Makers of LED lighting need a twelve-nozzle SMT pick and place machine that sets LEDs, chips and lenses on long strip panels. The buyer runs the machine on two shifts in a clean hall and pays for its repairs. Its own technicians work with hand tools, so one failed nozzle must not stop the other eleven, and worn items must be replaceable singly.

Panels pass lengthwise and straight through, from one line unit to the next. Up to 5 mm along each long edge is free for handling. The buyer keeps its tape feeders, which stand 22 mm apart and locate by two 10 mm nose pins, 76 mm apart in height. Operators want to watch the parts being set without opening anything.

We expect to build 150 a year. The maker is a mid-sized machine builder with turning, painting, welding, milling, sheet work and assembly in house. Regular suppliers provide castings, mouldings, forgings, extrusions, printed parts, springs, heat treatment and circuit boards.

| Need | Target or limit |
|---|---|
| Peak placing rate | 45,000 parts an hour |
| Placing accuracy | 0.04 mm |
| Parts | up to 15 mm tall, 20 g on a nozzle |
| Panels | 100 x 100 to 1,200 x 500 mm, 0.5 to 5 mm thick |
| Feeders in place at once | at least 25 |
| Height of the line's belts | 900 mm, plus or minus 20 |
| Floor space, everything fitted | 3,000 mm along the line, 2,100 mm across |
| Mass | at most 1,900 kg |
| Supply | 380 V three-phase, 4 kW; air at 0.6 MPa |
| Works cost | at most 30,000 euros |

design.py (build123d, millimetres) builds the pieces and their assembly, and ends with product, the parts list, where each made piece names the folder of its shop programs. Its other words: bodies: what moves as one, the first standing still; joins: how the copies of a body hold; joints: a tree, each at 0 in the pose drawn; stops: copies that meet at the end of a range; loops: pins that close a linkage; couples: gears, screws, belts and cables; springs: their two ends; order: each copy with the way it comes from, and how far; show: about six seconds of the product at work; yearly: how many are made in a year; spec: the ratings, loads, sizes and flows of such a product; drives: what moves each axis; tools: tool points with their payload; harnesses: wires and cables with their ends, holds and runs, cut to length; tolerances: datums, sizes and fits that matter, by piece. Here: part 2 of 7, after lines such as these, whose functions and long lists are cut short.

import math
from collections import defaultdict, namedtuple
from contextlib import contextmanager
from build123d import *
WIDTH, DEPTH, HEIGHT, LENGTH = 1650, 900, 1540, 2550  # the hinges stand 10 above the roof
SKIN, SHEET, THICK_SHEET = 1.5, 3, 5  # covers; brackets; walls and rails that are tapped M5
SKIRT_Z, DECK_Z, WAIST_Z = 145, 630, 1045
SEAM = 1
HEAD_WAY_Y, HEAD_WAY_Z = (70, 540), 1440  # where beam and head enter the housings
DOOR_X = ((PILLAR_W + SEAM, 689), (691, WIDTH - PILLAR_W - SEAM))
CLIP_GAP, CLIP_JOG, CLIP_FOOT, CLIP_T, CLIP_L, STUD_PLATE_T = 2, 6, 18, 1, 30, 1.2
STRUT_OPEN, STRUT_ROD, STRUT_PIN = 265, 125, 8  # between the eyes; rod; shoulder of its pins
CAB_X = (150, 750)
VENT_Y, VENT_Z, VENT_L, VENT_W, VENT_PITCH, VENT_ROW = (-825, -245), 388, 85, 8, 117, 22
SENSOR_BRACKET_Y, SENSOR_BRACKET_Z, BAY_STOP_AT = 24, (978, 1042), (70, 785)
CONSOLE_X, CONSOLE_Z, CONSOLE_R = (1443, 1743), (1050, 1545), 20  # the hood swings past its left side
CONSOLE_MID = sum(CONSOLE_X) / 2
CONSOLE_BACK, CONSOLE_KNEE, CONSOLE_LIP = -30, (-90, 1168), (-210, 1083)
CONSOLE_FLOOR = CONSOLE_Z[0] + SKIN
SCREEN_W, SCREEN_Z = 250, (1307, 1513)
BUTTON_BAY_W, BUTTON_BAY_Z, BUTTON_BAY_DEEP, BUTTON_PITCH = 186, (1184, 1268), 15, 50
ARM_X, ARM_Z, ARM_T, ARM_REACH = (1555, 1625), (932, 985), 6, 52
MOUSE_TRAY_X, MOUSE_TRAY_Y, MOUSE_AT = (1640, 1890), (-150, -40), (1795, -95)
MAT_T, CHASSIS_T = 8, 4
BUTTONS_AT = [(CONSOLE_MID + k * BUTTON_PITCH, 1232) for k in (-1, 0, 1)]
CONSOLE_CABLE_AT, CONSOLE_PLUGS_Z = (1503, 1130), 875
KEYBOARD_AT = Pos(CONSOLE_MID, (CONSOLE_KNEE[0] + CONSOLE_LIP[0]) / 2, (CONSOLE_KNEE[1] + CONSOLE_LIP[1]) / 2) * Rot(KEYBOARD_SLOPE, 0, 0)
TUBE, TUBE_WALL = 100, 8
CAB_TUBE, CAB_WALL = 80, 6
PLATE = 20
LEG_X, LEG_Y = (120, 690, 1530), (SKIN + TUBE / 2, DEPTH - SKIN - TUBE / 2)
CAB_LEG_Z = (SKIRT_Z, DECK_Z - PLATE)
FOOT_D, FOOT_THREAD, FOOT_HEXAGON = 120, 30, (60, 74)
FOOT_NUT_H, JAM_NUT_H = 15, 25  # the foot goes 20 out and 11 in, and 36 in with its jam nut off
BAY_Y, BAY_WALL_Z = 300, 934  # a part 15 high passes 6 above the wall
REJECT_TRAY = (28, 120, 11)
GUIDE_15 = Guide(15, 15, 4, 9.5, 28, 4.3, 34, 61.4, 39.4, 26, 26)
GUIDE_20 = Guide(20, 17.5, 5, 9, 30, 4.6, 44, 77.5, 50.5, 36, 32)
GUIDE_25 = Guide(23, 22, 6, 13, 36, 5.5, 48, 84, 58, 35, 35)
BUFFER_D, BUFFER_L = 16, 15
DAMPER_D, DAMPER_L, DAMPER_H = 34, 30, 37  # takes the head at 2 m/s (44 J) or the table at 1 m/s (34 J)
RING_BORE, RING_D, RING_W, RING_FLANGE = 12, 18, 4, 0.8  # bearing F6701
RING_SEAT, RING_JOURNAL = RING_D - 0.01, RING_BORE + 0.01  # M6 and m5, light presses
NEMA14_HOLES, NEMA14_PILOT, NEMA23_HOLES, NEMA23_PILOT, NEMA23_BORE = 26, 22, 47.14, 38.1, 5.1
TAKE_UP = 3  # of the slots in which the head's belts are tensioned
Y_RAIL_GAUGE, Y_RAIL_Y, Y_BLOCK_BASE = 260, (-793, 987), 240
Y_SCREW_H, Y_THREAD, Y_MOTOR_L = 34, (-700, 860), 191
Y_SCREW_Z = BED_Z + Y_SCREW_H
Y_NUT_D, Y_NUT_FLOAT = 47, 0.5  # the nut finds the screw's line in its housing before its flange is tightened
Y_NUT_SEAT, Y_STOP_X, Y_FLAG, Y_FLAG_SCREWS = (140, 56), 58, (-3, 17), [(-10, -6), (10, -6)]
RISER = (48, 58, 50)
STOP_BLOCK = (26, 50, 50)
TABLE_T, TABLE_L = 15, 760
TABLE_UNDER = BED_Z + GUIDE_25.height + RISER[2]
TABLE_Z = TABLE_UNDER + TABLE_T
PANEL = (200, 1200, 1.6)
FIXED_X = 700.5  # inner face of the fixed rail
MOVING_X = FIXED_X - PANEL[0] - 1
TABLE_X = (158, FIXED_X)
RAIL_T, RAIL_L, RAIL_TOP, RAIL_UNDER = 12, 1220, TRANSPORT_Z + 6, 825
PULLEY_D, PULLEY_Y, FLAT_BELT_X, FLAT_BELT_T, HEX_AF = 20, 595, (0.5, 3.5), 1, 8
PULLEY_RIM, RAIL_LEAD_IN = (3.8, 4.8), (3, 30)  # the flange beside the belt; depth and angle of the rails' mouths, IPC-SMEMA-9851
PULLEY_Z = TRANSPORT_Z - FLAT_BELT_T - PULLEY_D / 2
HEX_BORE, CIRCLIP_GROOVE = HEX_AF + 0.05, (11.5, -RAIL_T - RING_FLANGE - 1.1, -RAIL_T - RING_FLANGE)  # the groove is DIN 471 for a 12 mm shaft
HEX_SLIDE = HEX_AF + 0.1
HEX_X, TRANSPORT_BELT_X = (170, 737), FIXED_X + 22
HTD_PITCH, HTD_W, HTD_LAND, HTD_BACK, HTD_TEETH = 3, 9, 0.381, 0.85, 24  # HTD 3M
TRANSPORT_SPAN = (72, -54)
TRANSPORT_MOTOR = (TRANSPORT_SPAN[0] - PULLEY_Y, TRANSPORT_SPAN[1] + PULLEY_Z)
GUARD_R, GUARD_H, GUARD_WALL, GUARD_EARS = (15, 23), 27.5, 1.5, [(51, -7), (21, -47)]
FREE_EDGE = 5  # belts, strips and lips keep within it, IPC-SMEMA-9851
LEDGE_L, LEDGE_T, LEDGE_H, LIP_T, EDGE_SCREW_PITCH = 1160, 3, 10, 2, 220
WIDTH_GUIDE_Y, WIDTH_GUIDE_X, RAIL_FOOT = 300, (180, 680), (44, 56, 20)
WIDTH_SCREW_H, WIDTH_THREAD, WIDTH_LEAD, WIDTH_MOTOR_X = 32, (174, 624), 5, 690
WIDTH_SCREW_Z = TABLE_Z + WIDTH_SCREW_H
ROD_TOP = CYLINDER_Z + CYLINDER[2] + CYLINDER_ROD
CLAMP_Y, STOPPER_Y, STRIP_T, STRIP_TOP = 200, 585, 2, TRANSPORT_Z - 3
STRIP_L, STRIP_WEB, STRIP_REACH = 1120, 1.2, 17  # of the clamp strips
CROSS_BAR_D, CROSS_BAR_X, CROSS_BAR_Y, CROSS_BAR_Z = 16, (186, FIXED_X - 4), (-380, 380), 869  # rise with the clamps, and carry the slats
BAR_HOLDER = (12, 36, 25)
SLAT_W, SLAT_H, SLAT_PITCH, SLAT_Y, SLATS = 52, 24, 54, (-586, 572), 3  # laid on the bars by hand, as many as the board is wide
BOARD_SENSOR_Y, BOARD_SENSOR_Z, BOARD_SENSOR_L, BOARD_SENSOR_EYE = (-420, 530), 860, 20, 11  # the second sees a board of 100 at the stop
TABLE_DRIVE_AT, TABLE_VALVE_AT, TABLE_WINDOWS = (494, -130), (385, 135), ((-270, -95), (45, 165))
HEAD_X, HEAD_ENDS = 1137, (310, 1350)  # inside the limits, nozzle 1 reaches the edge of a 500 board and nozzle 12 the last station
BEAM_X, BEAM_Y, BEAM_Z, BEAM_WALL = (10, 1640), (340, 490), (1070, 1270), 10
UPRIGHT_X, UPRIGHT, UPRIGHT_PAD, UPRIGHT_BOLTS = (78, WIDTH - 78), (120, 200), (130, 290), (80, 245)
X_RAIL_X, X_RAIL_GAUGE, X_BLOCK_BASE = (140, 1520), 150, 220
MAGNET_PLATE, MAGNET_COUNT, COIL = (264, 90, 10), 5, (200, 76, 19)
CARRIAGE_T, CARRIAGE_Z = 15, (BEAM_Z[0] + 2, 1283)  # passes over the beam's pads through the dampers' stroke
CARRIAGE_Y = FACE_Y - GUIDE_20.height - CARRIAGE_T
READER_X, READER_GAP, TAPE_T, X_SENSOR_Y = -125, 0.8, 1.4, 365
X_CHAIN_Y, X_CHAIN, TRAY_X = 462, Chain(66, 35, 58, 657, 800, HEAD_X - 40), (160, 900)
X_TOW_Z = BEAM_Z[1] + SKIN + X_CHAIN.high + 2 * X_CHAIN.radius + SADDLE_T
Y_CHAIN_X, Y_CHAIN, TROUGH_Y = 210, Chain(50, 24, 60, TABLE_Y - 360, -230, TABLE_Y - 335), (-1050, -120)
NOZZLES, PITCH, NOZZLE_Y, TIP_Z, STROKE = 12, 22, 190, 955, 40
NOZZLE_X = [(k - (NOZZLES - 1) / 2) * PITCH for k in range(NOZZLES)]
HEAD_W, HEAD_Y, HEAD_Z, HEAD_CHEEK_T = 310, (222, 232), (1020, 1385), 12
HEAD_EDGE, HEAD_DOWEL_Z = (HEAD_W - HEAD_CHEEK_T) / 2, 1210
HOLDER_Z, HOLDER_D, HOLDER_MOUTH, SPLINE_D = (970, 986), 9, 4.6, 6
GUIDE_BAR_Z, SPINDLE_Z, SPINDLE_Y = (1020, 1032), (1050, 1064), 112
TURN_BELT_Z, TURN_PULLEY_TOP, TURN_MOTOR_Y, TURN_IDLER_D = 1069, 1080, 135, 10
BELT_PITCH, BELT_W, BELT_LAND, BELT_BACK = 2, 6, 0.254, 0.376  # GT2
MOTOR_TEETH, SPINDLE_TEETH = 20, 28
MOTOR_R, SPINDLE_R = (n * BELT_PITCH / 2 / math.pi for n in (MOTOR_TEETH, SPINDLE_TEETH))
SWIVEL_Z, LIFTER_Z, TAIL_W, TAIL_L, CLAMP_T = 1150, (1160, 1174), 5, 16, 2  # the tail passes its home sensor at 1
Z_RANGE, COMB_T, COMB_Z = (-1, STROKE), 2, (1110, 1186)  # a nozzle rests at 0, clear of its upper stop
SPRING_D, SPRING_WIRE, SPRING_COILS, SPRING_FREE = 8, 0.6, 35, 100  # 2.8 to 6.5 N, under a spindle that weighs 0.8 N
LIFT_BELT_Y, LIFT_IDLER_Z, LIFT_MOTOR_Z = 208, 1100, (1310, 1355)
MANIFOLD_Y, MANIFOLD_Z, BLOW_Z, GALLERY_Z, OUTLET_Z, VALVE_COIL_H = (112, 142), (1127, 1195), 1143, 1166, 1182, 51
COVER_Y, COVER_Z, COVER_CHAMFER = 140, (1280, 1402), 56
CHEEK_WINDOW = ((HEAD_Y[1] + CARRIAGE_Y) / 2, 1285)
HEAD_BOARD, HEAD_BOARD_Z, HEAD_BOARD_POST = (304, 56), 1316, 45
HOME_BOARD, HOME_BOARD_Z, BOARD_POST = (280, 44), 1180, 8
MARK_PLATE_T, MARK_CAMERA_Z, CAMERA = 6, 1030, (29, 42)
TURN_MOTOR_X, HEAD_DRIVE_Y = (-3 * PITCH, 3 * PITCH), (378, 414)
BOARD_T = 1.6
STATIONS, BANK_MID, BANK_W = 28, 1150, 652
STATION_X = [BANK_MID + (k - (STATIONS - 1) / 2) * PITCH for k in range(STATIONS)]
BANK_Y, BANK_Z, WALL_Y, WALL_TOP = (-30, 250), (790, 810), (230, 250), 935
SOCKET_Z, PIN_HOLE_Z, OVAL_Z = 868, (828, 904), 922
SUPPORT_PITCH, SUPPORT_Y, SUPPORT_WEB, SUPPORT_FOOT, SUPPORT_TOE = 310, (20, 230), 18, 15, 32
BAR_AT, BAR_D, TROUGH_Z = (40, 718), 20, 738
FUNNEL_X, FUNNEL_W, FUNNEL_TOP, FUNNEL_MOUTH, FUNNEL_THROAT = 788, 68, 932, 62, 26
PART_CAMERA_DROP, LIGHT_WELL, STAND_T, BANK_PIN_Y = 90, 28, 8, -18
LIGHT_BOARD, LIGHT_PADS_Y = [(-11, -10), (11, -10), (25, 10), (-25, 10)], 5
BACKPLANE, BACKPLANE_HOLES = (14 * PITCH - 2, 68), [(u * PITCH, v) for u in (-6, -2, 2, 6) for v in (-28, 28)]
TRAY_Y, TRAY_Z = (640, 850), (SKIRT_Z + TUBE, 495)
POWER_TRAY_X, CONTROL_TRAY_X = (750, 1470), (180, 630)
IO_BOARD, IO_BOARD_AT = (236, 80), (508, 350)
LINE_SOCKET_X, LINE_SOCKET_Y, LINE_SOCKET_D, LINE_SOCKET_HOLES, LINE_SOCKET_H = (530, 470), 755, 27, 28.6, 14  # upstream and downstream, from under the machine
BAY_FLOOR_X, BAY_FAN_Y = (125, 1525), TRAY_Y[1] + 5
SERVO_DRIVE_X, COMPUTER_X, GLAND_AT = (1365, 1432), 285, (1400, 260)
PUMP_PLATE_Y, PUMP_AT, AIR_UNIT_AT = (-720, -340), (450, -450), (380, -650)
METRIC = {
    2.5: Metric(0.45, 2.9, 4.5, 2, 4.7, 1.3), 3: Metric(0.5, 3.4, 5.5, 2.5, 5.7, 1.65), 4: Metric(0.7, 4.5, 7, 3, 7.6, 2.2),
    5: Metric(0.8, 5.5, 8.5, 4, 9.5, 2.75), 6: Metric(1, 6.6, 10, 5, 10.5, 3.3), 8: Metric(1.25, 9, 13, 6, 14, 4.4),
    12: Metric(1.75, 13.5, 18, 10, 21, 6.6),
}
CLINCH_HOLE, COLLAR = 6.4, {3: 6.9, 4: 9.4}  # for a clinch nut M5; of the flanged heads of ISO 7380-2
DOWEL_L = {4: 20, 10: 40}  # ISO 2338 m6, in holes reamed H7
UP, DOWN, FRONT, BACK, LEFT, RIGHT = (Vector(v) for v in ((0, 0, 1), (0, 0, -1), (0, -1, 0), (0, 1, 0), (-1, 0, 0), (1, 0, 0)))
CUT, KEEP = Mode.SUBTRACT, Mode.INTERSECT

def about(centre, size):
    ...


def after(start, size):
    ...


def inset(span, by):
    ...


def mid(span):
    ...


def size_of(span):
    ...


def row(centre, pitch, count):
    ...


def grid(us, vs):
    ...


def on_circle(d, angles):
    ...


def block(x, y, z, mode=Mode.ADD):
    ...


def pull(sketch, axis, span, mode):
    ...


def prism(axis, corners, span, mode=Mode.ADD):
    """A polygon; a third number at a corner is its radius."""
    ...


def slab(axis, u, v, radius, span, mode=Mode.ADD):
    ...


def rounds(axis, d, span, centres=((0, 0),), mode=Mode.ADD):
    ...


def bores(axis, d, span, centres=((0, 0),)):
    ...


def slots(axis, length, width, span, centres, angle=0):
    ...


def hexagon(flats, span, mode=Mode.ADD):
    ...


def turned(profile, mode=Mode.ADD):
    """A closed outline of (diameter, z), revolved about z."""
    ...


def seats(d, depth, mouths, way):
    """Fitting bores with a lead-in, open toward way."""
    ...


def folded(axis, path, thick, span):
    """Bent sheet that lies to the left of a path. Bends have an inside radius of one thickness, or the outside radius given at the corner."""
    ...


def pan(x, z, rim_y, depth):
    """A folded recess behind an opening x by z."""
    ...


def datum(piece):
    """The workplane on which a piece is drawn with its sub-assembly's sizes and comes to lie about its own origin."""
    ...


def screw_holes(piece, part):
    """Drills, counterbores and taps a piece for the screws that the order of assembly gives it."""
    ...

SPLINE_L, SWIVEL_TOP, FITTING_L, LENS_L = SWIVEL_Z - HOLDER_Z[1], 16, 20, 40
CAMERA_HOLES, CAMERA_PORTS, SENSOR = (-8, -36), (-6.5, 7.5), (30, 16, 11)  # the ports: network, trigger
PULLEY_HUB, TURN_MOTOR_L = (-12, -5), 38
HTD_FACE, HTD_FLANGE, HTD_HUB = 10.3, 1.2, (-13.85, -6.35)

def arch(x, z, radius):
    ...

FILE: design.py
def make_bay_side_wall():
    with BuildPart(datum("Bay side wall")) as part:
        x = CAB_X[1]
        folded("Y", [(x, WAIST_Z), (x, DECK_Z), (x + 32, DECK_Z)], SHEET, (3, BAY_Y - SEAM))
        slab("X", (HEAD_WAY_Y[0], DEPTH), (BAY_WALL_Z, HEIGHT), 10, after(x, SHEET), CUT)
        screw_holes("Bay side wall", part)
    return part.part


def make_bay_back_wall():
    with BuildPart(datum("Bay back wall")) as part:
        folded("X", [(BAY_Y, WAIST_Z - 5), (BAY_Y, DECK_Z), (BAY_Y + 32, DECK_Z)], SKIN, (CAB_X[1], UPRIGHT_X[1] - UPRIGHT_PAD[0] / 2 - 2))
        screw_holes("Bay back wall", part)
    return part.part


def make_sensor_bracket():
    with BuildPart(datum("Sensor bracket")) as part:
        x = CAB_X[1] + SHEET
        folded("Z", [(x, SENSOR_BRACKET_Y + 42), (x, SENSOR_BRACKET_Y), (x + 100, SENSOR_BRACKET_Y)], STRIP_T, SENSOR_BRACKET_Z)
        slab("Y", after(x + 40, 80), about(SENSOR_BRACKET_Z[0], 44), 3, after(SENSOR_BRACKET_Y, STRIP_T), CUT)
        screw_holes("Sensor bracket", part)
    return part.part


# ================================================================ Console
def make_console_rim():
    with BuildPart(datum("Console rim")) as part:
        folded("Y", arch(CONSOLE_X, (CONSOLE_FLOOR, CONSOLE_Z[1]), CONSOLE_R), SKIN, (CONSOLE_LIP[0], CONSOLE_BACK))
        side = [(CONSOLE_BACK, CONSOLE_Z[0]), (CONSOLE_BACK, CONSOLE_Z[1] + SEAM), (CONSOLE_KNEE[0], CONSOLE_Z[1] + SEAM), CONSOLE_KNEE, (*CONSOLE_LIP, 3), (CONSOLE_LIP[0], CONSOLE_Z[0])]
        prism("X", side, CONSOLE_X, KEEP)
        screw_holes("Console rim", part)
    return part.part


def make_console_face():
    with BuildPart(datum("Console face")) as part:
        x, y, top = inset(CONSOLE_X, SKIN), after(CONSOLE_KNEE[0], SKIN), CONSOLE_Z[1] - SKIN
        folded("X", [(y[0], top), CONSOLE_KNEE, CONSOLE_LIP, (CONSOLE_LIP[0], CONSOLE_Z[0]), (CONSOLE_LIP[0] + 28, CONSOLE_Z[0])], SKIN, x)
        prism("Y", arch(x, (DECK_Z, top), CONSOLE_R - SKIN), (CONSOLE_LIP[0], 0), KEEP)
        slab("Y", about(CONSOLE_MID, SCREEN_W), SCREEN_Z, 5, y, CUT)
        slab("Y", about(CONSOLE_MID, BUTTON_BAY_W), BUTTON_BAY_Z, 4, y, CUT)
        with Locations(KEYBOARD_AT):
            bores("Z", 22, (-SKIN, 0), [(0, 35)])  # the keyboard's lead
        screw_holes("Console face", part)
    return part.part


def make_button_recess():
    with BuildPart(datum("Button recess")) as part:
        pan(about(CONSOLE_MID, BUTTON_BAY_W), BUTTON_BAY_Z, CONSOLE_KNEE[0] + SKIN, BUTTON_BAY_DEEP)
        bores("Y", 22.5, after(CONSOLE_KNEE[0] + BUTTON_BAY_DEEP, SKIN), BUTTONS_AT)
    return part.part


def make_console_chassis():
    with BuildPart(datum("Console chassis")) as part:
        x, top = inset(CONSOLE_X, 2), CONSOLE_Z[1] - SKIN
        folded("X", [(CONSOLE_LIP[0] + 6, CONSOLE_FLOOR), (CONSOLE_BACK, CONSOLE_FLOOR), (CONSOLE_BACK, top), (CONSOLE_BACK - 36, top)], CHASSIS_T, x)
        for edge in x:
            block(about(edge, 2 * CONSOLE_R), (CONSOLE_KNEE[0], 0), after(top, -CONSOLE_R), CUT)
        bores("Y", 50, after(CONSOLE_BACK, -CHASSIS_T), [CONSOLE_CABLE_AT])
        screw_holes("Console chassis", part)
    return part.part


def make_console_arm():
    with BuildPart(datum("Console arm")) as part:
        folded("X", [(0, ARM_Z[0]), (0, ARM_Z[1], 16), (-ARM_REACH, ARM_Z[1], 16), (-ARM_REACH, CONSOLE_FLOOR, 16), (-ARM_REACH - 80, CONSOLE_FLOOR)], ARM_T, ARM_X)
        screw_holes("Console arm", part)
    return part.part


def make_console_spacer():
    with BuildPart() as part:
        turned([(0, 0), (23, 0), (24, 0.5), (24, -CONSOLE_BACK - 0.5), (23, -CONSOLE_BACK), (0, -CONSOLE_BACK)])
        screw_holes("Console spacer", part)
    return part.part


def make_mouse_tray():
    with BuildPart(datum("Mouse tray")) as part:
        slab("Z", MOUSE_TRAY_X, MOUSE_TRAY_Y, 8, after(CONSOLE_FLOOR, -THICK_SHEET))
        screw_holes("Mouse tray", part)
    return part.part


# ================================================================ Feeder bank and part camera
def support_section(toes):
    web, high = SUPPORT_WEB / 2, BANK_Z[0] - DECK_Z
    toe = [(web + SUPPORT_TOE, 0), (web + SUPPORT_TOE, SUPPORT_FOOT), (web, SUPPORT_FOOT), (web, high)]
    heel = [(-x, z) for x, z in toe[::-1]] if toes == 2 else [(-web, high), (-web, 0)]
    return toe + heel


def make_end_support():
    with BuildPart() as part:
        prism("Y", support_section(1), about(0, size_of(SUPPORT_Y)))
        screw_holes("End support", part)
    return part.part


def make_middle_support():
    with BuildPart() as part:
        prism("Y", support_section(2), about(0, size_of(SUPPORT_Y)))
        bores("X", BAR_D + 0.5, about(0, SUPPORT_WEB), [(BAR_AT[0] - mid(SUPPORT_Y), BAR_AT[1] - DECK_Z)])
        screw_holes("Middle support", part)
    return part.part


def make_bank_bar():
    with BuildPart() as part:
        rounds("X", BAR_D, about(0, 2 * SUPPORT_PITCH - SUPPORT_WEB))
        screw_holes("Bank bar", part)
    return part.part


def make_bank_base():
    with BuildPart(datum("Bank base")) as part:
        slab("Z", about(BANK_MID, BANK_W), BANK_Y, 3, BANK_Z)
        slots("Z", 216, 10, after(BANK_Z[1], -3), [(x, 110) for x in STATION_X], 90)  # a keyway for each feeder
        seats(5.97, size_of(BANK_Z), [(x, BANK_PIN_Y, BANK_Z[1]) for x in STATION_X], UP)  # a press on dowels 6 m6
        screw_holes("Bank base", part)
    return part.part


def make_bank_wall():
    with BuildPart(datum("Bank wall")) as part:
        slab("Y", about(BANK_MID, STATIONS * PITCH + 24), (BANK_Z[1], WALL_TOP), 2, WALL_Y)
        slots("Y", 46, 13, WALL_Y, [(x, SOCKET_Z) for x in STATION_X], 90)
        slots("Y", 16, 12, WALL_Y, [(x, OVAL_Z) for x in STATION_X])
        seats(10, size_of(WALL_Y), [(x, WALL_Y[0], z) for x, z in grid(STATION_X, PIN_HOLE_Z)], FRONT)  # for the feeders' nose pins
        screw_holes("Bank wall", part)
    return part.part


def make_trough():
    with BuildPart(datum("Trough")) as part:
        front = BANK_Y[0] - SKIN
        folded("X", [(front, BANK_Z[1]), (front, TROUGH_Z), (SUPPORT_Y[0] - 2, TROUGH_Z), (SUPPORT_Y[0] - 2, TROUGH_Z + 25)], SKIN, about(BANK_MID, BANK_W + 10))
        screw_holes("Trough", part)
    return part.part


def make_trough_clamp():
    with BuildPart() as part:
        slab("Y", about(0, 42), (-26, 8), 3, (-10, 0))
        slots("Y", 22, 10, (-10, 0), [(0, -9)], 90)
        screw_holes("Trough clamp", part)
    return part.part


def make_camera_stand():
    with BuildPart(datum("Camera stand")) as part:
        y = NOZZLE_Y + FUNNEL_W / 2
        folded("X", [(y, FUNNEL_TOP - 35), (y, DECK_Z, 2.5 * STAND_T), (y + 66, DECK_Z)], STAND_T, (FUNNEL_X - 3, FUNNEL_X + 33))
        screw_holes("Camera stand", part)
    return part.part


def make_reject_tray():
    with BuildPart() as part:
        wide, length, deep = REJECT_TRAY  # takes the parts that the camera turns down
        slab("Z", (-wide, 0), about(0, length), 2, (-deep, 0))
        slab("X", about(0, length + 32), (-deep, 0), 3, (-3, 0))
        slab("Z", inset((-wide, 0), 1.5), about(0, length - 3), 4, (1.5 - deep, 0), CUT)
        screw_holes("Reject tray", part)
    return part.part


def make_camera_funnel():
    with BuildPart() as part:
        deep, half = (FUNNEL_MOUTH - FUNNEL_THROAT) / 2, about(0, FUNNEL_W)  # four faces at 45 degrees for the light boards
        slab("Z", half, half, 3, (-deep - 4, 0))
        block((-20, half[1]), (CAMERA[0] / 2, half[1]), (-PART_CAMERA_DROP - CAMERA[1], -PART_CAMERA_DROP))
        block((8, half[1]), (half[1] - 12, half[1]), (-PART_CAMERA_DROP, -deep))
        with BuildSketch():
            Rectangle(FUNNEL_MOUTH, FUNNEL_MOUTH)
        with BuildSketch(Plane.XY.offset(-deep)):
            Rectangle(FUNNEL_THROAT, FUNNEL_THROAT)
        loft(mode=CUT)
        block(about(0, FUNNEL_THROAT), about(0, FUNNEL_THROAT), (-deep - 4, -deep), CUT)
        with PolarLocations(0, 4):
            slots("Z", 14, 9, (-30, 0), [(0, LIGHT_WELL - 0.5)])
        screw_holes("Camera funnel", part)
    return part.part


# ================================================================ Y drive, table and conveyor
def conveyor_rail(face, side, underside):
    """Its inner face looks along side."""
    x, (deep, angle) = after(face, -side.X * RAIL_T), RAIL_LEAD_IN
    prism("X", [(RAIL_L / 2, RAIL_TOP, 2), (-RAIL_L / 2, RAIL_TOP, 2), *underside], x)
    for end in (-1, 1):
        mouth, throat = end * RAIL_L / 2, end * (RAIL_L / 2 - deep / math.tan(math.radians(angle)))
        prism("Z", [(face, throat), (face, mouth), (face - side.X * deep, mouth)], (TABLE_UNDER, RAIL_TOP), CUT)
    seats(RING_SEAT, RAIL_T, [(x[0], -PULLEY_Y, PULLEY_Z)], LEFT)


def make_y_motor_plate():
    with BuildPart() as part:
        slab("Y", about(0, 160), (-62, 44), 6, (-PLATE, 0))
        seats(70, PLATE, [(0, -PLATE, 0)], FRONT)  # pilot of an 80 mm servo flange
        screw_holes("Y motor plate", part)
    return part.part


def make_stop_block():
    with BuildPart() as part:
        slab("Z", about(0, STOP_BLOCK[0]), (0, STOP_BLOCK[1]), 2, (0, STOP_BLOCK[2]))
        screw_holes("Stop block", part)
    return part.part


def make_nut_housing():
    with BuildPart() as part:
        slab("Y", about(0, Y_NUT_SEAT[0]), (3 - Y_SCREW_H, TABLE_UNDER - Y_SCREW_Z), 3, about(0, Y_NUT_SEAT[1]))
        seats(Y_NUT_D + Y_NUT_FLOAT, Y_NUT_SEAT[1], [(0, -Y_NUT_SEAT[1] / 2, 0)], FRONT)
        screw_holes("Nut housing", part)
    return part.part


def make_y_flag():
    with BuildPart() as part:
        toe, knee = 3 - Y_SCREW_H, 20 - Y_SCREW_H
        prism("X", [(Y_FLAG[0], toe, 1), (Y_FLAG[1], toe, 1), (Y_FLAG[1], knee), (20, knee, 1), (20, 2, 2), (-20, 2, 2), (-20, knee, 2), (Y_FLAG[0], knee, 2)], (-STRIP_T, 0))
        slots("X", METRIC[3].clear + 6, METRIC[3].clear, (-STRIP_T, 0), Y_FLAG_SCREWS)
    return part.part


def make_riser():
    with BuildPart() as part:
        slab("Z", about(0, RISER[0]), about(0, RISER[1]), 2, (0, RISER[2]))
        screw_holes("Riser", part)
    return part.part


def make_table_plate():
    with BuildPart(datum("Table plate")) as part:
        z = (TABLE_UNDER, TABLE_Z)
        slab("Z", TABLE_X, about(0, TABLE_L), 4, z)
        for y in TABLE_WINDOWS:
            slab("Z", about(Y_CHAIN_X + 25, 100), y, 15, z, CUT)
        screw_holes("Table plate", part)
    return part.part


def make_fixed_rail():
    with BuildPart(datum("Fixed rail")) as part:
        x, end, foot, low = after(FIXED_X, RAIL_T), RAIL_L / 2, TABLE_L / 2, RAIL_UNDER - 10
        conveyor_rail(FIXED_X, LEFT, [(-end, low, 8), (-foot - 40, low, 15), (-foot, TABLE_UNDER, 8), (foot, TABLE_UNDER, 8), (foot + 40, low, 15), (end, low, 8)])
        slab("X", about(0, 76), about(WIDTH_SCREW_Z + 12, 88), 8, x, CUT)  # room for the width motor
        bores("X", 40, x, [TRANSPORT_MOTOR])  # clear of the pilot: the motor shifts 1.1 on its screws to tension the belt
        screw_holes("Fixed rail", part)
    return part.part


def make_moving_rail():
    with BuildPart(datum("Moving rail")) as part:
        end, low = RAIL_L / 2, TABLE_Z + 6
        conveyor_rail(MOVING_X, RIGHT, [(-end, RAIL_UNDER, 8), (-55, RAIL_UNDER, 15), (-30, low, 8), (30, low, 8), (55, RAIL_UNDER, 15), (end, RAIL_UNDER, 8)])
        seats(28, RAIL_T, [(MOVING_X - RAIL_T, 0, WIDTH_SCREW_Z)], LEFT)
        lift = RAIL_TOP - STRIP_TOP
        slots("X", CROSS_BAR_D + 4 + lift, CROSS_BAR_D + 4, after(MOVING_X, -RAIL_T), [(y, CROSS_BAR_Z + lift / 2) for y in CROSS_BAR_Y], 90)
        screw_holes("Moving rail", part)
    return part.part


def make_rail_foot():
    with BuildPart() as part:
        slab("Z", about(0, RAIL_FOOT[0]), about(0, RAIL_FOOT[1]), 2, (0, RAIL_FOOT[2]))
        screw_holes("Rail foot", part)
    return part.part


def make_width_motor_plate():
    with BuildPart() as part:
        slab("X", about(0, 76), (-WIDTH_SCREW_H, 30), 2, (-10, 0))
        seats(NEMA23_PILOT, 10, [(0, 0, 0)], RIGHT)
        screw_holes("Width motor plate", part)
    return part.part


def make_belt_ledge():
    with BuildPart() as part:
        slab("X", about(0, LEDGE_L), (-LEDGE_H, 0), 2, (0, LEDGE_T))
        screw_holes("Belt ledge", part)
    return part.part


def make_rail_lip():
    with BuildPart() as part:
        end = [(-RAIL_T, RAIL_L / 2, 2), (-RAIL_LEAD_IN[0], RAIL_L / 2, 2), (FREE_EDGE, RAIL_L / 2 - 20, 10)]
        prism("Z", end + [(x, -y, radius) for x, y, radius in end[::-1]], (0, LIP_T))
        screw_holes("Rail lip", part)
    return part.part


def make_clamp_strip():
    with BuildPart() as part:
        folded("Y", [(FREE_EDGE - STRIP_WEB, STRIP_TOP - ROD_TOP), (FREE_EDGE - STRIP_WEB, 0), (STRIP_REACH, 0)], STRIP_WEB, about(0, STRIP_L))
        bores("Z", 7, (0, STRIP_WEB), [(BOARD_SENSOR_EYE, -y) for y in BOARD_SENSOR_Y])  # the board sensors look through
        screw_holes("Clamp strip", part)
    return part.part


def make_bar_holder():
    with BuildPart() as part:
        thick, wide, high = BAR_HOLDER
        slab("X", about(0, wide), (-high, 0), 2, about(0, thick))
        seats(CROSS_BAR_D + 0.1, thick, [(thick / 2, 0, CROSS_BAR_Z - ROD_TOP)], RIGHT)  # a plastic bearing's play on drawn bar
        screw_holes("Bar holder", part)
    return part.part


def make_cross_bar():
    with BuildPart() as part:
        rounds("X", CROSS_BAR_D, about(0, size_of(CROSS_BAR_X)))
        screw_holes("Cross bar", part)
    return part.part


def make_support_slat():
    with BuildPart() as part:
        x, bar, nose = about(0, SLAT_W), CROSS_BAR_Z - STRIP_TOP, -PULLEY_Y - 6
        toe, fork_w = bar - 4, CROSS_BAR_D + 0.4
        folded("Y", [(x[1], toe), (x[1], 0), (x[0], 0), (x[0], toe)], SKIN, SLAT_Y)
        lugs = [corner for y in CROSS_BAR_Y for corner in ((y - 24, -SLAT_H, 4), (y - 16, toe, 2), (y + 16, toe, 2), (y + 24, -SLAT_H, 4))]
        prism("X", [(SLAT_Y[0], 0), (SLAT_Y[0], -SLAT_H, 4), *lugs, (SLAT_Y[1], -SLAT_H, 4), (SLAT_Y[1], 0)], x, KEEP)
        slots("X", 2 * fork_w, fork_w, x, [(y, bar + CROSS_BAR_D / 2 - fork_w) for y in CROSS_BAR_Y], 90)
        folded("X", [(SLAT_Y[0], 0), (nose, 0), (nose - 9, -5)], SKIN, inset(x, 3 * SKIN))
    return part.part


def make_stop_finger():
    with BuildPart() as part:
        face = PANEL[1] / 2 - STOPPER_Y + 0.2
        folded("X", [(-8, 0), (face + STRIP_T, 0), (face + STRIP_T, STRIP_TOP - ROD_TOP)], STRIP_T, (-11, 5))
        block((0, 5), after(face, STRIP_T), (5, 40), CUT)
        screw_holes("Stop finger", part)
    return part.part


def pulley_rim(hub):
    near, far = PULLEY_RIM
    return [(PULLEY_D, near), (PULLEY_D + 1.6, near), (PULLEY_D + 1.6, far), (hub, far)]


def make_belt_pulley():
    with BuildPart() as part:
        hub, (groove, far, near), end, face = RING_JOURNAL, CIRCLIP_GROOVE, CIRCLIP_GROOVE[1] - 1.4, RING_FLANGE + 0.2
        turned([(0, end), (hub - 0.6, end), (hub, end + 0.3), (hub, far), (groove, far), (groove, near), (hub, near), (hub, RING_FLANGE), (14, RING_FLANGE), (14, face),
                (PULLEY_D, face), *pulley_rim(16), (16, 13.5), (15, 14), (0, 14)])
        hexagon(HEX_SLIDE, (end, 14), CUT)
        screw_holes("Belt pulley", part)
    return part.part


def make_hexagon_shaft():
    with BuildPart() as part:
        hexagon(HEX_AF, about(0, size_of(HEX_X)))
    return part.part


def make_belt_guard():
    with BuildPart() as part:
        for wall, mode in ((0, Mode.ADD), (GUARD_WALL, CUT)):
            with BuildSketch() as sketch:
                add(loop_round([(0, 0, GUARD_R[0]), (*TRANSPORT_SPAN, GUARD_R[1])], -wall))
            pull(sketch, "Z", (0, GUARD_H - wall), mode)
            if not wall:
                rounds("Z", 16, (0, 3), GUARD_EARS)
        screw_holes("Belt guard", part)
    return part.part


def make_y_chain_trough():
    with BuildPart(datum("Y chain trough")) as part:
        x = about(Y_CHAIN_X, Y_CHAIN.wide + 10)
        folded("Y", [(x[0], DECK_Z + 22), (x[0], DECK_Z), (x[1], DECK_Z), (x[1], DECK_Z + 22)], SKIN, TROUGH_Y)
        screw_holes("Y chain trough", part)
    return part.part


# ================================================================ Carriage and head
def make_x_chain_tray():
    with BuildPart(datum("X chain tray")) as part:
        y, z = about(X_CHAIN_Y, X_CHAIN.wide + 10), BEAM_Z[1]
        folded("X", [(y[0], z + 16), (y[0], z), (y[1], z), (y[1], z + 16)], SKIN, TRAY_X)
        screw_holes("X chain tray", part)
    return part.part


def make_carriage_plate():
    with BuildPart(datum("Carriage plate")) as part:
        slab("Y", about(0, HEAD_W), CARRIAGE_Z, 3, after(CARRIAGE_Y, CARRIAGE_T))
        screw_holes("Carriage plate", part)
    return part.part


def make_sensor_flag():
    with BuildPart() as part:
        slab("Z", about(0, 30), (0, X_SENSOR_Y + 8 - CARRIAGE_Y), 2, (0, SKIN))
        screw_holes("Sensor flag", part)
    return part.part


def make_head_cheek():
    with BuildPart(datum("Head cheek")) as part:
        x = about(-HEAD_EDGE, HEAD_CHEEK_T)
        slab("X", (HEAD_Y[1], CARRIAGE_Y), (CARRIAGE_Z[0], HEAD_Z[1]), 2, x)
        slots("X", 80, 22, x, [CHEEK_WINDOW], 90)
        screw_holes("Head cheek", part)
    return part.part


def make_head_plate():
    with BuildPart(datum("Head plate")) as part:
        slab("Y", about(0, HEAD_W), HEAD_Z, 3, HEAD_Y)
        seats(30, size_of(HEAD_Y), [(x, HEAD_Y[1], LIFT_MOTOR_Z[k % 2]) for k, x in enumerate(NOZZLE_X)], BACK)  # pilots of 40 mm servo flanges
        slots("Y", size_of(Z_RANGE) + size_of(LIFTER_Z) + 7, TAIL_W + 2, HEAD_Y, [(x, mid(LIFTER_Z) - mid(Z_RANGE)) for x in NOZZLE_X], 90)  # clear of the lifters' tails
        slots("Y", 5 + TAKE_UP, 5, HEAD_Y, [(x, LIFT_IDLER_Z) for x in NOZZLE_X], 90)  # the idlers tension the belts
        screw_holes("Head plate", part)
    return part.part


def make_lifter_comb():
    with BuildPart(datum("Lifter comb")) as part:
        y = after(HEAD_Y[0], -COMB_T)  # guides and stops the lifters' tails
        slab("Y", about(0, NOZZLES * PITCH + 16), COMB_Z, 3, y)
        for x in NOZZLE_X:
            block(about(x, TAIL_W + 0.2), y, (LIFTER_Z[0] - Z_RANGE[1], LIFTER_Z[1] - Z_RANGE[0]), CUT)
        screw_holes("Lifter comb", part)
    return part.part


def make_spindle_block():
    with BuildPart(datum("Spindle block")) as part:
        slab("Z", about(0, HEAD_W), (SPINDLE_Y, HEAD_Y[0]), 3, SPINDLE_Z)
        seats(RING_SEAT, size_of(SPINDLE_Z), [(x, NOZZLE_Y, SPINDLE_Z[0]) for x in NOZZLE_X], DOWN)
        slots("Z", NEMA14_PILOT + 0.2 + TAKE_UP, NEMA14_PILOT + 0.2, SPINDLE_Z, [(x, TURN_MOTOR_Y) for x in TURN_MOTOR_X], 90)  # the motors tension the belts
        slots("Z", 4 + TAKE_UP, 4, SPINDLE_Z, [(x + u, TURN_MOTOR_Y + v) for x in TURN_MOTOR_X for u, v in square(NEMA14_HOLES)], 90)
        screw_holes("Spindle block", part)
    return part.part


def make_guide_bar():
    with BuildPart(datum("Guide bar")) as part:
        slab("Z", about(0, (NOZZLES + 1) * PITCH), (NOZZLE_Y - 10, HEAD_Y[0]), 3, GUIDE_BAR_Z)
        seats(8, size_of(GUIDE_BAR_Z), [(x, NOZZLE_Y, GUIDE_BAR_Z[1]) for x in NOZZLE_X], UP)
        screw_holes("Guide bar", part)
    return part.part


def make_lifter():
    with BuildPart() as part:
        jaw, tail, back = MOTOR_R - BELT_LAND, TAIL_W / 2, HEAD_Y[0] - COMB_T - NOZZLE_Y - 3  # the belt's right run lies on the jaw
        outline = [(-9, -9, 4), (9, -9, 4), (9, 5, 1), (jaw, 8, 3), (jaw, back, 0.5), (tail, back, 2.5), (tail, back + TAIL_L), (-tail, back + TAIL_L),
                   (-tail, back, 3), (-4.5, back - 3, 1), (-4.5, 10, 3), (-9, 5, 1)]
        prism("Z", outline, (0, size_of(LIFTER_Z)))
        screw_holes("Lifter", part)
    return part.part


def make_belt_clamp():
    with BuildPart() as part:
        slab("X", about(0, 18), about(0, 12), 1.5, (0, CLAMP_T))
        screw_holes("Belt clamp", part)
    return part.part


def make_nozzle_holder():
    with BuildPart() as part:
        high = size_of(HOLDER_Z)
        turned([(HOLDER_MOUTH, 0), (HOLDER_D - 1, 0), (HOLDER_D, 0.5), (HOLDER_D, high - 0.5), (HOLDER_D - 1, high), (4.2, high), (4.2, 0.2)])
        screw_holes("Nozzle holder", part)
    return part.part


def make_return_spring():
    with BuildPart() as part:
        fitted = (0, SWIVEL_Z - TURN_PULLEY_TOP)  # keeps the nozzle up without power
        rounds("Z", SPRING_D, fitted)
        bores("Z", SPRING_D - 2 * SPRING_WIRE, fitted)
    return part.part


def make_manifold():
    with BuildPart(datum("Manifold")) as part:
        x, y = about(0, HEAD_W), mid(MANIFOLD_Y)
        slab("Y", x, MANIFOLD_Z, 1, MANIFOLD_Y)
        bores("X", 14.5, x, [(y, GALLERY_Z), (y, BLOW_Z)])  # galleries for vacuum and blow-off air, and three ways to each valve
        bores("Y", 2.5, (MANIFOLD_Y[0], y), grid(NOZZLE_X, (BLOW_Z, GALLERY_Z, OUTLET_Z)))
        with Locations(*[(u, y, OUTLET_Z) for u in NOZZLE_X]):
            turned([(0, -4.25), (4.2, -3), (4.2, MANIFOLD_Z[1] - OUTLET_Z), (0, MANIFOLD_Z[1] - OUTLET_Z)], CUT)
        screw_holes("Manifold", part)
    return part.part

def make_head_cover():
    with BuildPart(datum("Head cover")) as part:
        x, (low, top), cut = HEAD_W / 2 + SKIN, COVER_Z, COVER_CHAMFER
        flat, brow = x - 4, top - 4
        prism("Y", [(-flat, low), (flat, low), (flat, top - cut), (x - cut, brow), (cut - x, brow), (-flat, top - cut)], after(COVER_Y, SKIN))
        folded("Z", [(-x, HEAD_Y[1]), (-x, COVER_Y), (x, COVER_Y), (x, HEAD_Y[1])], SKIN, (low, top - cut))
        folded("X", [(HEAD_Y[1], top), (COVER_Y, top), (COVER_Y, top - cut)], SKIN, about(0, 2 * (x - cut)))
        vents = [(u, z) for k, z in enumerate(row(mid(COVER_Z), 18, 6)) for u in row(0, 20, 14 - k % 2 - 2 * (k > 3)) if abs(u) > 55 or k in (0, 1, 5)]
        bores("Y", 6, after(COVER_Y, SKIN), vents)
        screw_holes("Head cover", part)
    return part.part


def make_chain_bridge():
    with BuildPart(datum("Chain bridge")) as part:
        riser, top = HEAD_DRIVE_Y[1] + 6, X_TOW_Z  # its arm tows the chain
        slab("Z", about(0, HEAD_W), (HEAD_Y[1] + 2, HEAD_DRIVE_Y[1] - 3), 3, after(HEAD_Z[1], SHEET))
        folded("X", [(HEAD_DRIVE_Y[0], HEAD_Z[1]), (riser, HEAD_Z[1]), (riser, top), (X_CHAIN_Y + 36, top)], SHEET, about(X_CHAIN.moving - HEAD_X, 40))
        slab("Z", about(0, HEAD_W - 70), (HEAD_Y[1] + 25, HEAD_DRIVE_Y[0] - 20), 12, after(HEAD_Z[1], SHEET), CUT)
        screw_holes("Chain bridge", part)
    return part.part


def make_mark_camera_plate():
    with BuildPart(datum("Mark camera plate")) as part:
        slab("X", (NOZZLE_Y - 18, HEAD_Y[1]), (MARK_CAMERA_Z, MARK_CAMERA_Z + 60), 3, after(-HEAD_W / 2, -MARK_PLATE_T))
        screw_holes("Mark camera plate", part)
    return part.part


# ================================================================ Electrical and air plates and bare boards
def tray(x):
    folded("X", [(TRAY_Y[0], TRAY_Z[1]), (TRAY_Y[0], TRAY_Z[0]), (TRAY_Y[1], TRAY_Z[0])], SHEET, x)


def bare_board(size):
    slab("Z", about(0, size[0]), about(0, size[1]), 2, (0, BOARD_T))


def make_power_tray():
    with BuildPart(datum("Power tray")) as part:
        tray(POWER_TRAY_X)
        screw_holes("Power tray", part)
    return part.part


def make_gland_plate():
    with BuildPart() as part:
        slab("Z", (-35, LEG_X[2] + 30 - GLAND_AT[0]), about(0, 70), 5, (0, SHEET))
        bores("Z", 25.5, (0, SHEET))
        screw_holes("Gland plate", part)
    return part.part


def make_control_tray():
    with BuildPart(datum("Control tray")) as part:
        tray(CONTROL_TRAY_X)
        bores("Z", LINE_SOCKET_D + 1, after(TRAY_Z[0], SHEET), [(x, LINE_SOCKET_Y) for x in LINE_SOCKET_X])
        screw_holes("Control tray", part)
    return part.part


def make_bay_floor():
    with BuildPart(datum("Bay floor")) as part:
        z = after(TRAY_Z[0], SHEET)
        slab("Z", BAY_FLOOR_X, (LEG_Y[0] + TUBE / 2 + SEAM, TRAY_Y[0] - SEAM), 5, z)
        slab("Z", (GLAND_AT[0] - 36, WIDTH), about(GLAND_AT[1], 72), 5, z, CUT)  # round the gland plate
        screw_holes("Bay floor", part)
    return part.part


def make_fan_bracket():
    with BuildPart(datum("Fan bracket")) as part:
        x, y = mid(DOOR_X[1]), after(BAY_FAN_Y, -SHEET)
        folded("X", [(y[0], VENT_Z + 65), (y[0], TRAY_Z[0]), (y[0] + 38, TRAY_Z[0])], SHEET, about(x, 170))
        bores("Y", 114, y, [(x, VENT_Z)])
        screw_holes("Fan bracket", part)
    return part.part


def make_pump_plate():
    with BuildPart(datum("Pump plate")) as part:
        slab("Z", inset(CAB_X, 20), PUMP_PLATE_Y, 5, after(SKIRT_Z + CAB_TUBE, SHEET))
        screw_holes("Pump plate", part)
    return part.part


def make_fan_plate():
    with BuildPart() as part:
        slab("X", about(0, 160), (SKIRT_Z + 25 - VENT_Z, CAB_LEG_Z[1] - 25 - VENT_Z), 5, (-SHEET, 0))
        bores("X", 114, (-SHEET, 0))
        screw_holes("Fan plate", part)
    return part.part


def make_io_board():
    with BuildPart() as part:
        bare_board(IO_BOARD)
        screw_holes("IO board", part)
    return part.part


def make_valve_board():
    with BuildPart() as part:
        bare_board(HEAD_BOARD)
        screw_holes("Valve board", part)
    return part.part


def make_home_board():
    with BuildPart() as part:
        bare_board(HOME_BOARD)
        screw_holes("Home board", part)
    return part.part


def make_backplane():
    with BuildPart() as part:
        bare_board(BACKPLANE)
        screw_holes("Backplane", part)
    return part.part


def make_light_board():
    with BuildPart() as part:
        prism("Z", LIGHT_BOARD, (0, BOARD_T))
    return part.part


# ================================================================ Bought: fasteners
def shank(d, length):
    tip = min(0.12 * d, 0.6)
    return [(0, -length), (d - 2 * tip, -length), (d, tip - length), (d, 0)]


def make_cap_screw(d, length):
    size = METRIC[d]
    with BuildPart() as part:
        turned([*shank(d, length), (size.cap, 0), (size.cap, 0.9 * d), (0.9 * size.cap, d), (0, d)])
        hexagon(size.key, (0.45 * d, d), CUT)
    return part.part


def make_button_screw(d, length):
    size = METRIC[d]
    with BuildPart() as part:
        turned([*shank(d, length), (size.button, 0), (size.button, 0.15 * size.dome), (0.9 * size.button, 0.4 * size.dome), (0.5 * size.button, size.dome), (0, size.dome)])
        hexagon(0.6 * d, (0.3 * size.dome, size.dome), CUT)
    return part.part


def make_flange_screw(d, length):
    with BuildPart() as part:
        add(make_button_screw(d, length))
        turned([(d, 0), (COLLAR[d], 0), (COLLAR[d], 0.15 * d), (d, 0.25 * d)])
    return part.part


def make_set_screw():
    with BuildPart() as part:
        turned([*shank(3, 4), (0, 0)])
        hexagon(1.5, (-1.2, 0), CUT)
    return part.part


def make_clinch_nut():
    with BuildPart() as part:
        turned([(5, -0.9), (CLINCH_HOLE, -0.9), (CLINCH_HOLE, 0), (8.7, 0), (8.7, 2), (5, 2)])
    return part.part


def make_station_pin():
    with BuildPart() as part:
        turned([(0, 0), (5.4, 0), (6, 1), (6, 15), (5.4, 16), (0, 16)])
    return part.part


def make_dowel(d):
    with BuildPart() as part:
        length, tip = DOWEL_L[d], d / 10
        turned([(0, 0), (d - 2 * tip, 0), (d + 0.01, tip), (d + 0.01, length - tip), (d - 2 * tip, length), (0, length)])
    return part.part


def make_shoulder_screw():
    with BuildPart() as part:
        turned([(0, -STRUT_PIN - 9.5), (5, -STRUT_PIN - 9.5), (5, -STRUT_PIN), (5.98, -STRUT_PIN), (5.98, 0), (10, 0), (10, 4), (9, 4.5), (0, 4.5)])
        hexagon(3, (2, 4.5), CUT)
    return part.part


def weld_stud(length):
    turned([(0, 0), (6.5, 0), (6.5, 1), (5, 1), (5, length - 0.5), (4, length), (0, length)])


def make_pane_stud():
    with BuildPart() as part:
        slab("Z", about(0, CLIP_FOOT - 2), about(0, CLIP_L - 2), 3, (0, STUD_PLATE_T))
        turned([(0, 0), (5, 0), (5, 9.5), (4, 10), (0, 10)])
    return part.part


def make_pane_nut():
    with BuildPart() as part:
        hexagon(8, (0, 5))
        turned([(0, 0), (11.8, 0), (11.8, 1), (7.8, 1.8), (0, 1.8)])
        bores("Z", 5, (0, 5))
    return part.part


def make_earth_stud():
    with BuildPart() as part:
        weld_stud(10)
    return part.part


def make_earth_nut():
    with BuildPart() as part:
        hexagon(8, (0, 4.7))
        bores("Z", 5, (0, 4.7))
    return part.part


def make_heat_set_insert():
    with BuildPart() as part:
        rounds("Z", 5.7, (-8, 0))
        screw_holes("Heat-set insert", part)
    return part.part


def make_circlip():
    with BuildPart() as part:
        turned([(11.5, 0), (14.4, 0), (14.4, 1), (11.5, 1)])
        block((0, 8), about(0, 2), (0, 1), CUT)
    return part.part


def standoff(d, flats, length, stud):
    hexagon(flats, (0, length))
    rounds("Z", d, (-stud, 0))


def make_board_post():
    with BuildPart() as part:
        standoff(3, 5.5, BOARD_POST, 5)
        screw_holes("Board post", part)
    return part.part


def make_long_board_post():
    with BuildPart() as part:
        standoff(3, 5.5, HEAD_BOARD_POST, 5)
        screw_holes("Long board post", part)
    return part.part


def make_manifold_post():
    with BuildPart() as part:
        standoff(5, 8, HEAD_Y[0] - MANIFOLD_Y[1], 8)
        screw_holes("Manifold post", part)
    return part.part


def make_buffer():
    with BuildPart() as part:
        turned([(0, -6), (5, -6), (5, 0), (BUFFER_D, 0), (BUFFER_D, BUFFER_L - 1), (BUFFER_D - 2, BUFFER_L), (0, BUFFER_L)])
    return part.part


def make_end_damper():
    with BuildPart() as part:
        turned([(0, -9), (6, -9), (6, 0), (27, 0), (DAMPER_D, 10), (DAMPER_D, DAMPER_L - 10), (27, DAMPER_L), (16, DAMPER_L), (16, 12), (0, 12)])
        hexagon(5, (8, 12), CUT)
    return part.part


def make_levelling_foot():
    with BuildPart() as part:
        turned([(0, 0), (FOOT_D - 4, 0), (FOOT_D, 4), (FOOT_D, 16), (FOOT_D - 10, 28), (84, 43), (62, 52), (53, 60), (FOOT_THREAD, 60), (FOOT_THREAD, 163), (FOOT_THREAD - 4, 165), (0, 165)])
        hexagon(46, FOOT_HEXAGON)
    return part.part


def make_foot_nut():
    with BuildPart() as part:
        hexagon(46, (-FOOT_NUT_H, 0))
        bores("Z", FOOT_THREAD, (-FOOT_NUT_H, 0))
    return part.part


def make_jam_nut():
    with BuildPart() as part:
        hexagon(46, (-JAM_NUT_H, 0))
        bores("Z", FOOT_THREAD, (-JAM_NUT_H, 0))
    return part.part


# ================================================================ Bought: guides, screws and bearings
def rail_section(guide, play):
    w, waist, h = guide.width / 2 + play, 0.37 * guide.width + play, guide.high
    half = [(w, -play), (w, 0.45 * h), (waist, 0.58 * h), (waist, 0.68 * h), (w, 0.8 * h), (w, h + play)]
    return half + [(-y, z) for y, z in half[::-1]]


def guide_block(guide):
    block(about(0, guide.steel_l), about(0, guide.block_w), (guide.gap, guide.height))
    block(about(0, guide.block_l), about(0, guide.block_w - 1), (guide.gap, guide.height - 1))  # end caps and wipers
    prism("X", rail_section(guide, 0.05), about(0, guide.block_l), CUT)


def ball_nut(screw_d, body_d, length, flange_d, flange_t, flats):
    """The flange seats on z = 0."""
    turned([(screw_d + 0.1, -flange_t), (flange_d, -flange_t), (flange_d, 0), (body_d - 0.04, 0), (body_d - 0.04, length - flange_t), (screw_d + 0.1, length - flange_t)])
    block(about(0, flange_d), about(0, flats), about(0, 2 * length), KEEP)


def support_housing(width, height, length, bore):
    """About the screw's axis z, standing on y = -height."""
    half, crown = width / 2, bore / 2 + 5
    prism("Z", [(-half, -height), (half, -height), (half, 0), (crown, 0), (crown, crown, 3), (-crown, crown, 3), (-crown, 0), (-half, 0)], (-length, 0))
    turned([(0, 0), (bore - 12, 0), (bore - 12, -2), (bore, -2), (bore, 2 - length), (bore - 12, 2 - length), (bore - 12, -length), (0, -length)], CUT)


def support_race(journal, length, bore, lock_nut=0):
    d, end = bore - 0.06, -length - lock_nut
    turned([(journal, 0), (d - 13, 0), (d - 13, -2.02), (d, -2.02), (d, 2.02 - length), (d - 13, 2.02 - length), (d - 13, end), (journal, end)])


def coupling(outside, length, first, second):
    """Two slit hubs with a disc pack between them."""
    hub = 0.4 * length
    turned([(first, 0), (outside, 0), (outside, hub), (outside - 4, hub), (outside - 4, length - hub), (outside, length - hub), (outside, length),
            (second, length), (second, length / 2), (first, length / 2)])
    for z in ((0, hub), (length - hub, length)):
        block((0, outside), about(0, 1), z, CUT)


def make_x_rail():
    with BuildPart() as part:
        prism("X", rail_section(GUIDE_20, 0), about(0, size_of(X_RAIL_X)))
        screw_holes("X rail", part)
    return part.part


def make_x_block():
    with BuildPart() as part:
        guide_block(GUIDE_20)
        screw_holes("X block", part)
    return part.part


def make_y_rail():
    with BuildPart() as part:
        prism("X", rail_section(GUIDE_25, 0), about(0, size_of(Y_RAIL_Y)))
        screw_holes("Y rail", part)
    return part.part


def make_y_block():
    with BuildPart() as part:
        guide_block(GUIDE_25)
        screw_holes("Y block", part)
    return part.part


def make_width_rail():
    with BuildPart() as part:
        prism("X", rail_section(GUIDE_15, 0), about(0, size_of(WIDTH_GUIDE_X)))
        screw_holes("Width rail", part)
    return part.part


def make_width_block():
    with BuildPart() as part:
        guide_block(GUIDE_15)
        screw_holes("Width block", part)
    return part.part


def make_y_screw():
    with BuildPart() as part:
        length = size_of(Y_THREAD)
        turned([(0, -78), (16, -78), (17, -77.5), (17, -53), (20, -53), (20, 0), (25, 0), (25, length), (20, length), (20, length + 22), (19, length + 22.5), (0, length + 22.5)])
    return part.part


def make_y_nut():
    with BuildPart() as part:
        ball_nut(25, Y_NUT_D, 57, 74, 12, 56)
        screw_holes("Y nut", part)
    return part.part


def make_y_fixed_housing():
    with BuildPart() as part:
        support_housing(88, Y_SCREW_H, 35, 42)
        screw_holes("Y fixed housing", part)
    return part.part


def make_y_fixed_bearing():
    with BuildPart() as part:
        support_race(20, 35, 42, 16)
    return part.part


def make_y_floating_housing():
    with BuildPart() as part:
        support_housing(88, Y_SCREW_H, 20, 42)
        screw_holes("Y floating housing", part)
    return part.part


def make_y_floating_bearing():
    with BuildPart() as part:
        support_race(20, 20, 42)
    return part.part


def make_y_coupling():
    with BuildPart() as part:
        coupling(45, 50, 17, 19)
    return part.part


def make_width_screw():
    with BuildPart() as part:
        length = size_of(WIDTH_THREAD)
        turned([(0, -45), (9, -45), (10, -44.5), (10, -32), (12, -32), (12, 0), (16, 0), (16, length), (10, length), (10, length + 14), (9, length + 14.5), (0, length + 14.5)])
    return part.part


def make_width_nut():
    with BuildPart() as part:
        ball_nut(16, 28, 42, 48, 10, 40)
        screw_holes("Width nut", part)
    return part.part


def make_width_fixed_housing():
    with BuildPart() as part:
        support_housing(62, WIDTH_SCREW_H, 22, 30)
        screw_holes("Width fixed housing", part)
    return part.part


def make_width_fixed_bearing():
    with BuildPart() as part:
        support_race(12, 22, 30, 9)
    return part.part


def make_width_floating_housing():
    with BuildPart() as part:
        support_housing(62, WIDTH_SCREW_H, 14, 30)
        screw_holes("Width floating housing", part)
    return part.part


def make_width_floating_bearing():
    with BuildPart() as part:
        support_race(10, 14, 30)
    return part.part


def make_width_coupling():
    with BuildPart() as part:
        coupling(25, 25, 10, 8)
    return part.part


def make_bearing_inner_ring():
    with BuildPart() as part:
        turned([(RING_BORE, 0), (14.4, 0), (14.4, 1.2), (15.6, 1.2), (15.6, 2.8), (14.4, 2.8), (14.4, RING_W), (RING_BORE, RING_W)])
    return part.part


def make_bearing_outer_ring():
    with BuildPart() as part:
        turned([(14.8, 0), (19.5, 0), (19.5, RING_FLANGE), (RING_D, RING_FLANGE), (RING_D, RING_W), (14.8, RING_W), (14.8, 2.82), (15.64, 2.82), (15.64, 1.18), (14.8, 1.18)])
    return part.part


def make_spline_shaft():
    with BuildPart() as part:
        turned([(2, -5), (5, -5), (5, 0), (SPLINE_D, 0), (SPLINE_D, SPLINE_L), (5, SPLINE_L), (5, SPLINE_L + 5), (2, SPLINE_L + 5)])
        bores("Z", 1.2, (SPLINE_L - 110, SPLINE_L), on_circle(SPLINE_D + 0.4, (0, 180)))  # ball tracks
    return part.part


def make_spline_nut():
    with BuildPart() as part:
        high = TURN_PULLEY_TOP - SPINDLE_Z[0]
        turned([(SPLINE_D + 0.04, -3), (14, -3), (14, -RING_FLANGE), (RING_JOURNAL, -RING_FLANGE), (RING_JOURNAL, high), (SPLINE_D + 0.04, high)])
        rounds("Z", 1.16, (0, high), on_circle(SPLINE_D + 0.4, (0, 180)))  # the rows of balls
    return part.part


def make_guide_bush():
    with BuildPart() as part:
        turned([(SPLINE_D + 0.06, 0), (7.6, 0), (8.03, 0.4), (8.03, 12), (SPLINE_D + 0.06, 12)])  # s7 outside; the bore is sized by the mandrel that presses it in
    return part.part


# ================================================================ Bought: motors, belts and cylinders
def motor_case(flange, length, pilot, shaft):
    """The flange lies on z = 0, the body below it."""
    slab("Z", about(0, flange), about(0, flange), flange / 10, (-length, 0))
    rounds("Z", pilot - 0.04, (0, 2))
    turned([(0, 2), (shaft + 0.06, 2), (shaft + 0.06, -5), (flange / 2, -5), (flange / 2, 5 - length), (0, 5 - length)], CUT)


def servo_case(flange, length, pilot, shaft, bolt_circle, ear):
    motor_case(flange, length, pilot, shaft)
    for x, y in on_circle(bolt_circle + 0.4 * flange, (45, 135, 225, 315)):
        slab("Z", about(x, flange / 2), about(y, flange / 2), flange / 10, (-length, -ear), CUT)


def rotor(flange, length, shaft, reach, flat=True):
    core = flange / 2 - 1
    turned([(0, reach), (shaft - 0.6, reach), (shaft, reach - 0.3), (shaft, -5.03), (core, -5.03), (core, 5.03 - length), (0, 5.03 - length)])
    if flat:
        block((shaft / 2 - 0.5, shaft), about(0, shaft), (5, reach), CUT)


def pulley_teeth(teeth, span, pitch=BELT_PITCH, land=BELT_LAND):
    tips = teeth * pitch / math.pi - 2 * land
    rounds("Z", tips, span)
    bores("Z", 0.6 * pitch, span, on_circle(tips - 0.15 * pitch, [360 * k / teeth for k in range(teeth)]))


def transport_pulley():
    """About the middle of its belt."""
    pulley_teeth(HTD_TEETH, about(0, HTD_FACE), HTD_PITCH, HTD_LAND)
    for side in (-1, 1):
        rounds("Z", 26, after(side * HTD_FACE / 2, side * HTD_FLANGE))
    rounds("Z", 16, HTD_HUB)


def flanged_pulley():
    """About the middle of its belt."""
    pulley_teeth(MOTOR_TEETH, (-4, 4))
    for z in ((-5, -4), (4, 5)):
        rounds("Z", 16, z)


def loop_round(wheels, shift):
    """The face within a line that runs anticlockwise round wheels (x, y, radius), and behind those of negative radius."""
    runs = []
    for (x0, y0, r0), (x1, y1, r1) in zip(wheels, wheels[1:] + wheels[:1]):
        heading = math.atan2(y1 - y0, x1 - x0) - math.asin((r1 - r0) / math.hypot(x1 - x0, y1 - y0))
        out = Vector(math.sin(heading), -math.cos(heading))
        runs.append((Vector(x0, y0) + out * (r0 + shift), Vector(x1, y1) + out * (r1 + shift)))
    with BuildSketch(mode=Mode.PRIVATE) as sketch:
        with BuildLine():
            for (start, end), (onward, _) in zip(runs, runs[1:] + runs[:1]):
                Line(start, end)
                TangentArc(end, onward, tangent=end - start)
        make_face()
    return sketch.sketch


def belt(wheels, inside, outside, width):
    """A belt about its pitch line. Teeth are left off"""
    with BuildSketch() as sketch:
        add(loop_round(wheels, outside))
        add(loop_round(wheels, -inside), mode=CUT)
    pull(sketch, "Z", about(0, width), Mode.ADD)


def make_magnet_plate():
    with BuildPart() as part:
        slab("Y", about(0, MAGNET_PLATE[0] - 0.4), about(0, MAGNET_PLATE[1]), 1, (-4, 0))
        block(about(0, MAGNET_PLATE[0] - 0.4), (-MAGNET_PLATE[2], -4), about(0, MAGNET_PLATE[1] - 26))
        screw_holes("Magnet plate", part)
    return part.part


def make_x_coil():
    with BuildPart() as part:
        slab("Y", about(0, COIL[0]), about(0, COIL[1]), 4, (0, COIL[2]))
        screw_holes("X coil", part)
    return part.part


def make_scale_tape():
    with BuildPart() as part:
        block(about(0, size_of(HEAD_ENDS) + 80), about(0, 10), (0, TAPE_T))
    return part.part


def make_scale_reader():
    with BuildPart() as part:
        slab("Z", about(0, 40), (0, 46), 2, (0, 16))
        screw_holes("Scale reader", part)
    return part.part


def make_limit_sensor():
    with BuildPart() as part:
        slab("Z", about(0, SENSOR[0]), about(0, SENSOR[1]), 2, (0, SENSOR[2]))
        screw_holes("Limit sensor", part)
    return part.part


def make_beam_sensor():
    with BuildPart() as part:
        slab("Z", about(0, SENSOR[0]), about(0, SENSOR[1]), 2, (0, SENSOR[2]))
        bores("Z", 8, after(SENSOR[2], -0.2))
        screw_holes("Beam sensor", part)
    return part.part


def make_y_motor():
    with BuildPart() as part:
        servo_case(80, Y_MOTOR_L, 70, 19, 90, 8)
        screw_holes("Y motor", part)
        sockets("Y motor")
    return part.part


def make_y_rotor():
    with BuildPart() as part:
        rotor(80, Y_MOTOR_L, 19, 35, flat=False)
    return part.part


def make_lift_motor():
    with BuildPart() as part:
        servo_case(40, 72, 30, 8, 46, 5)
        screw_holes("Lift motor", part)
    return part.part


def make_lift_rotor():
    with BuildPart() as part:
        rotor(40, 72, 8, 25)
    return part.part


def make_turn_motor():
    with BuildPart() as part:
        motor_case(35, TURN_MOTOR_L, NEMA14_PILOT, 5)
        screw_holes("Turn motor", part)
    return part.part


def make_turn_rotor():
    with BuildPart() as part:
        rotor(35, TURN_MOTOR_L, 5, 24)
    return part.part
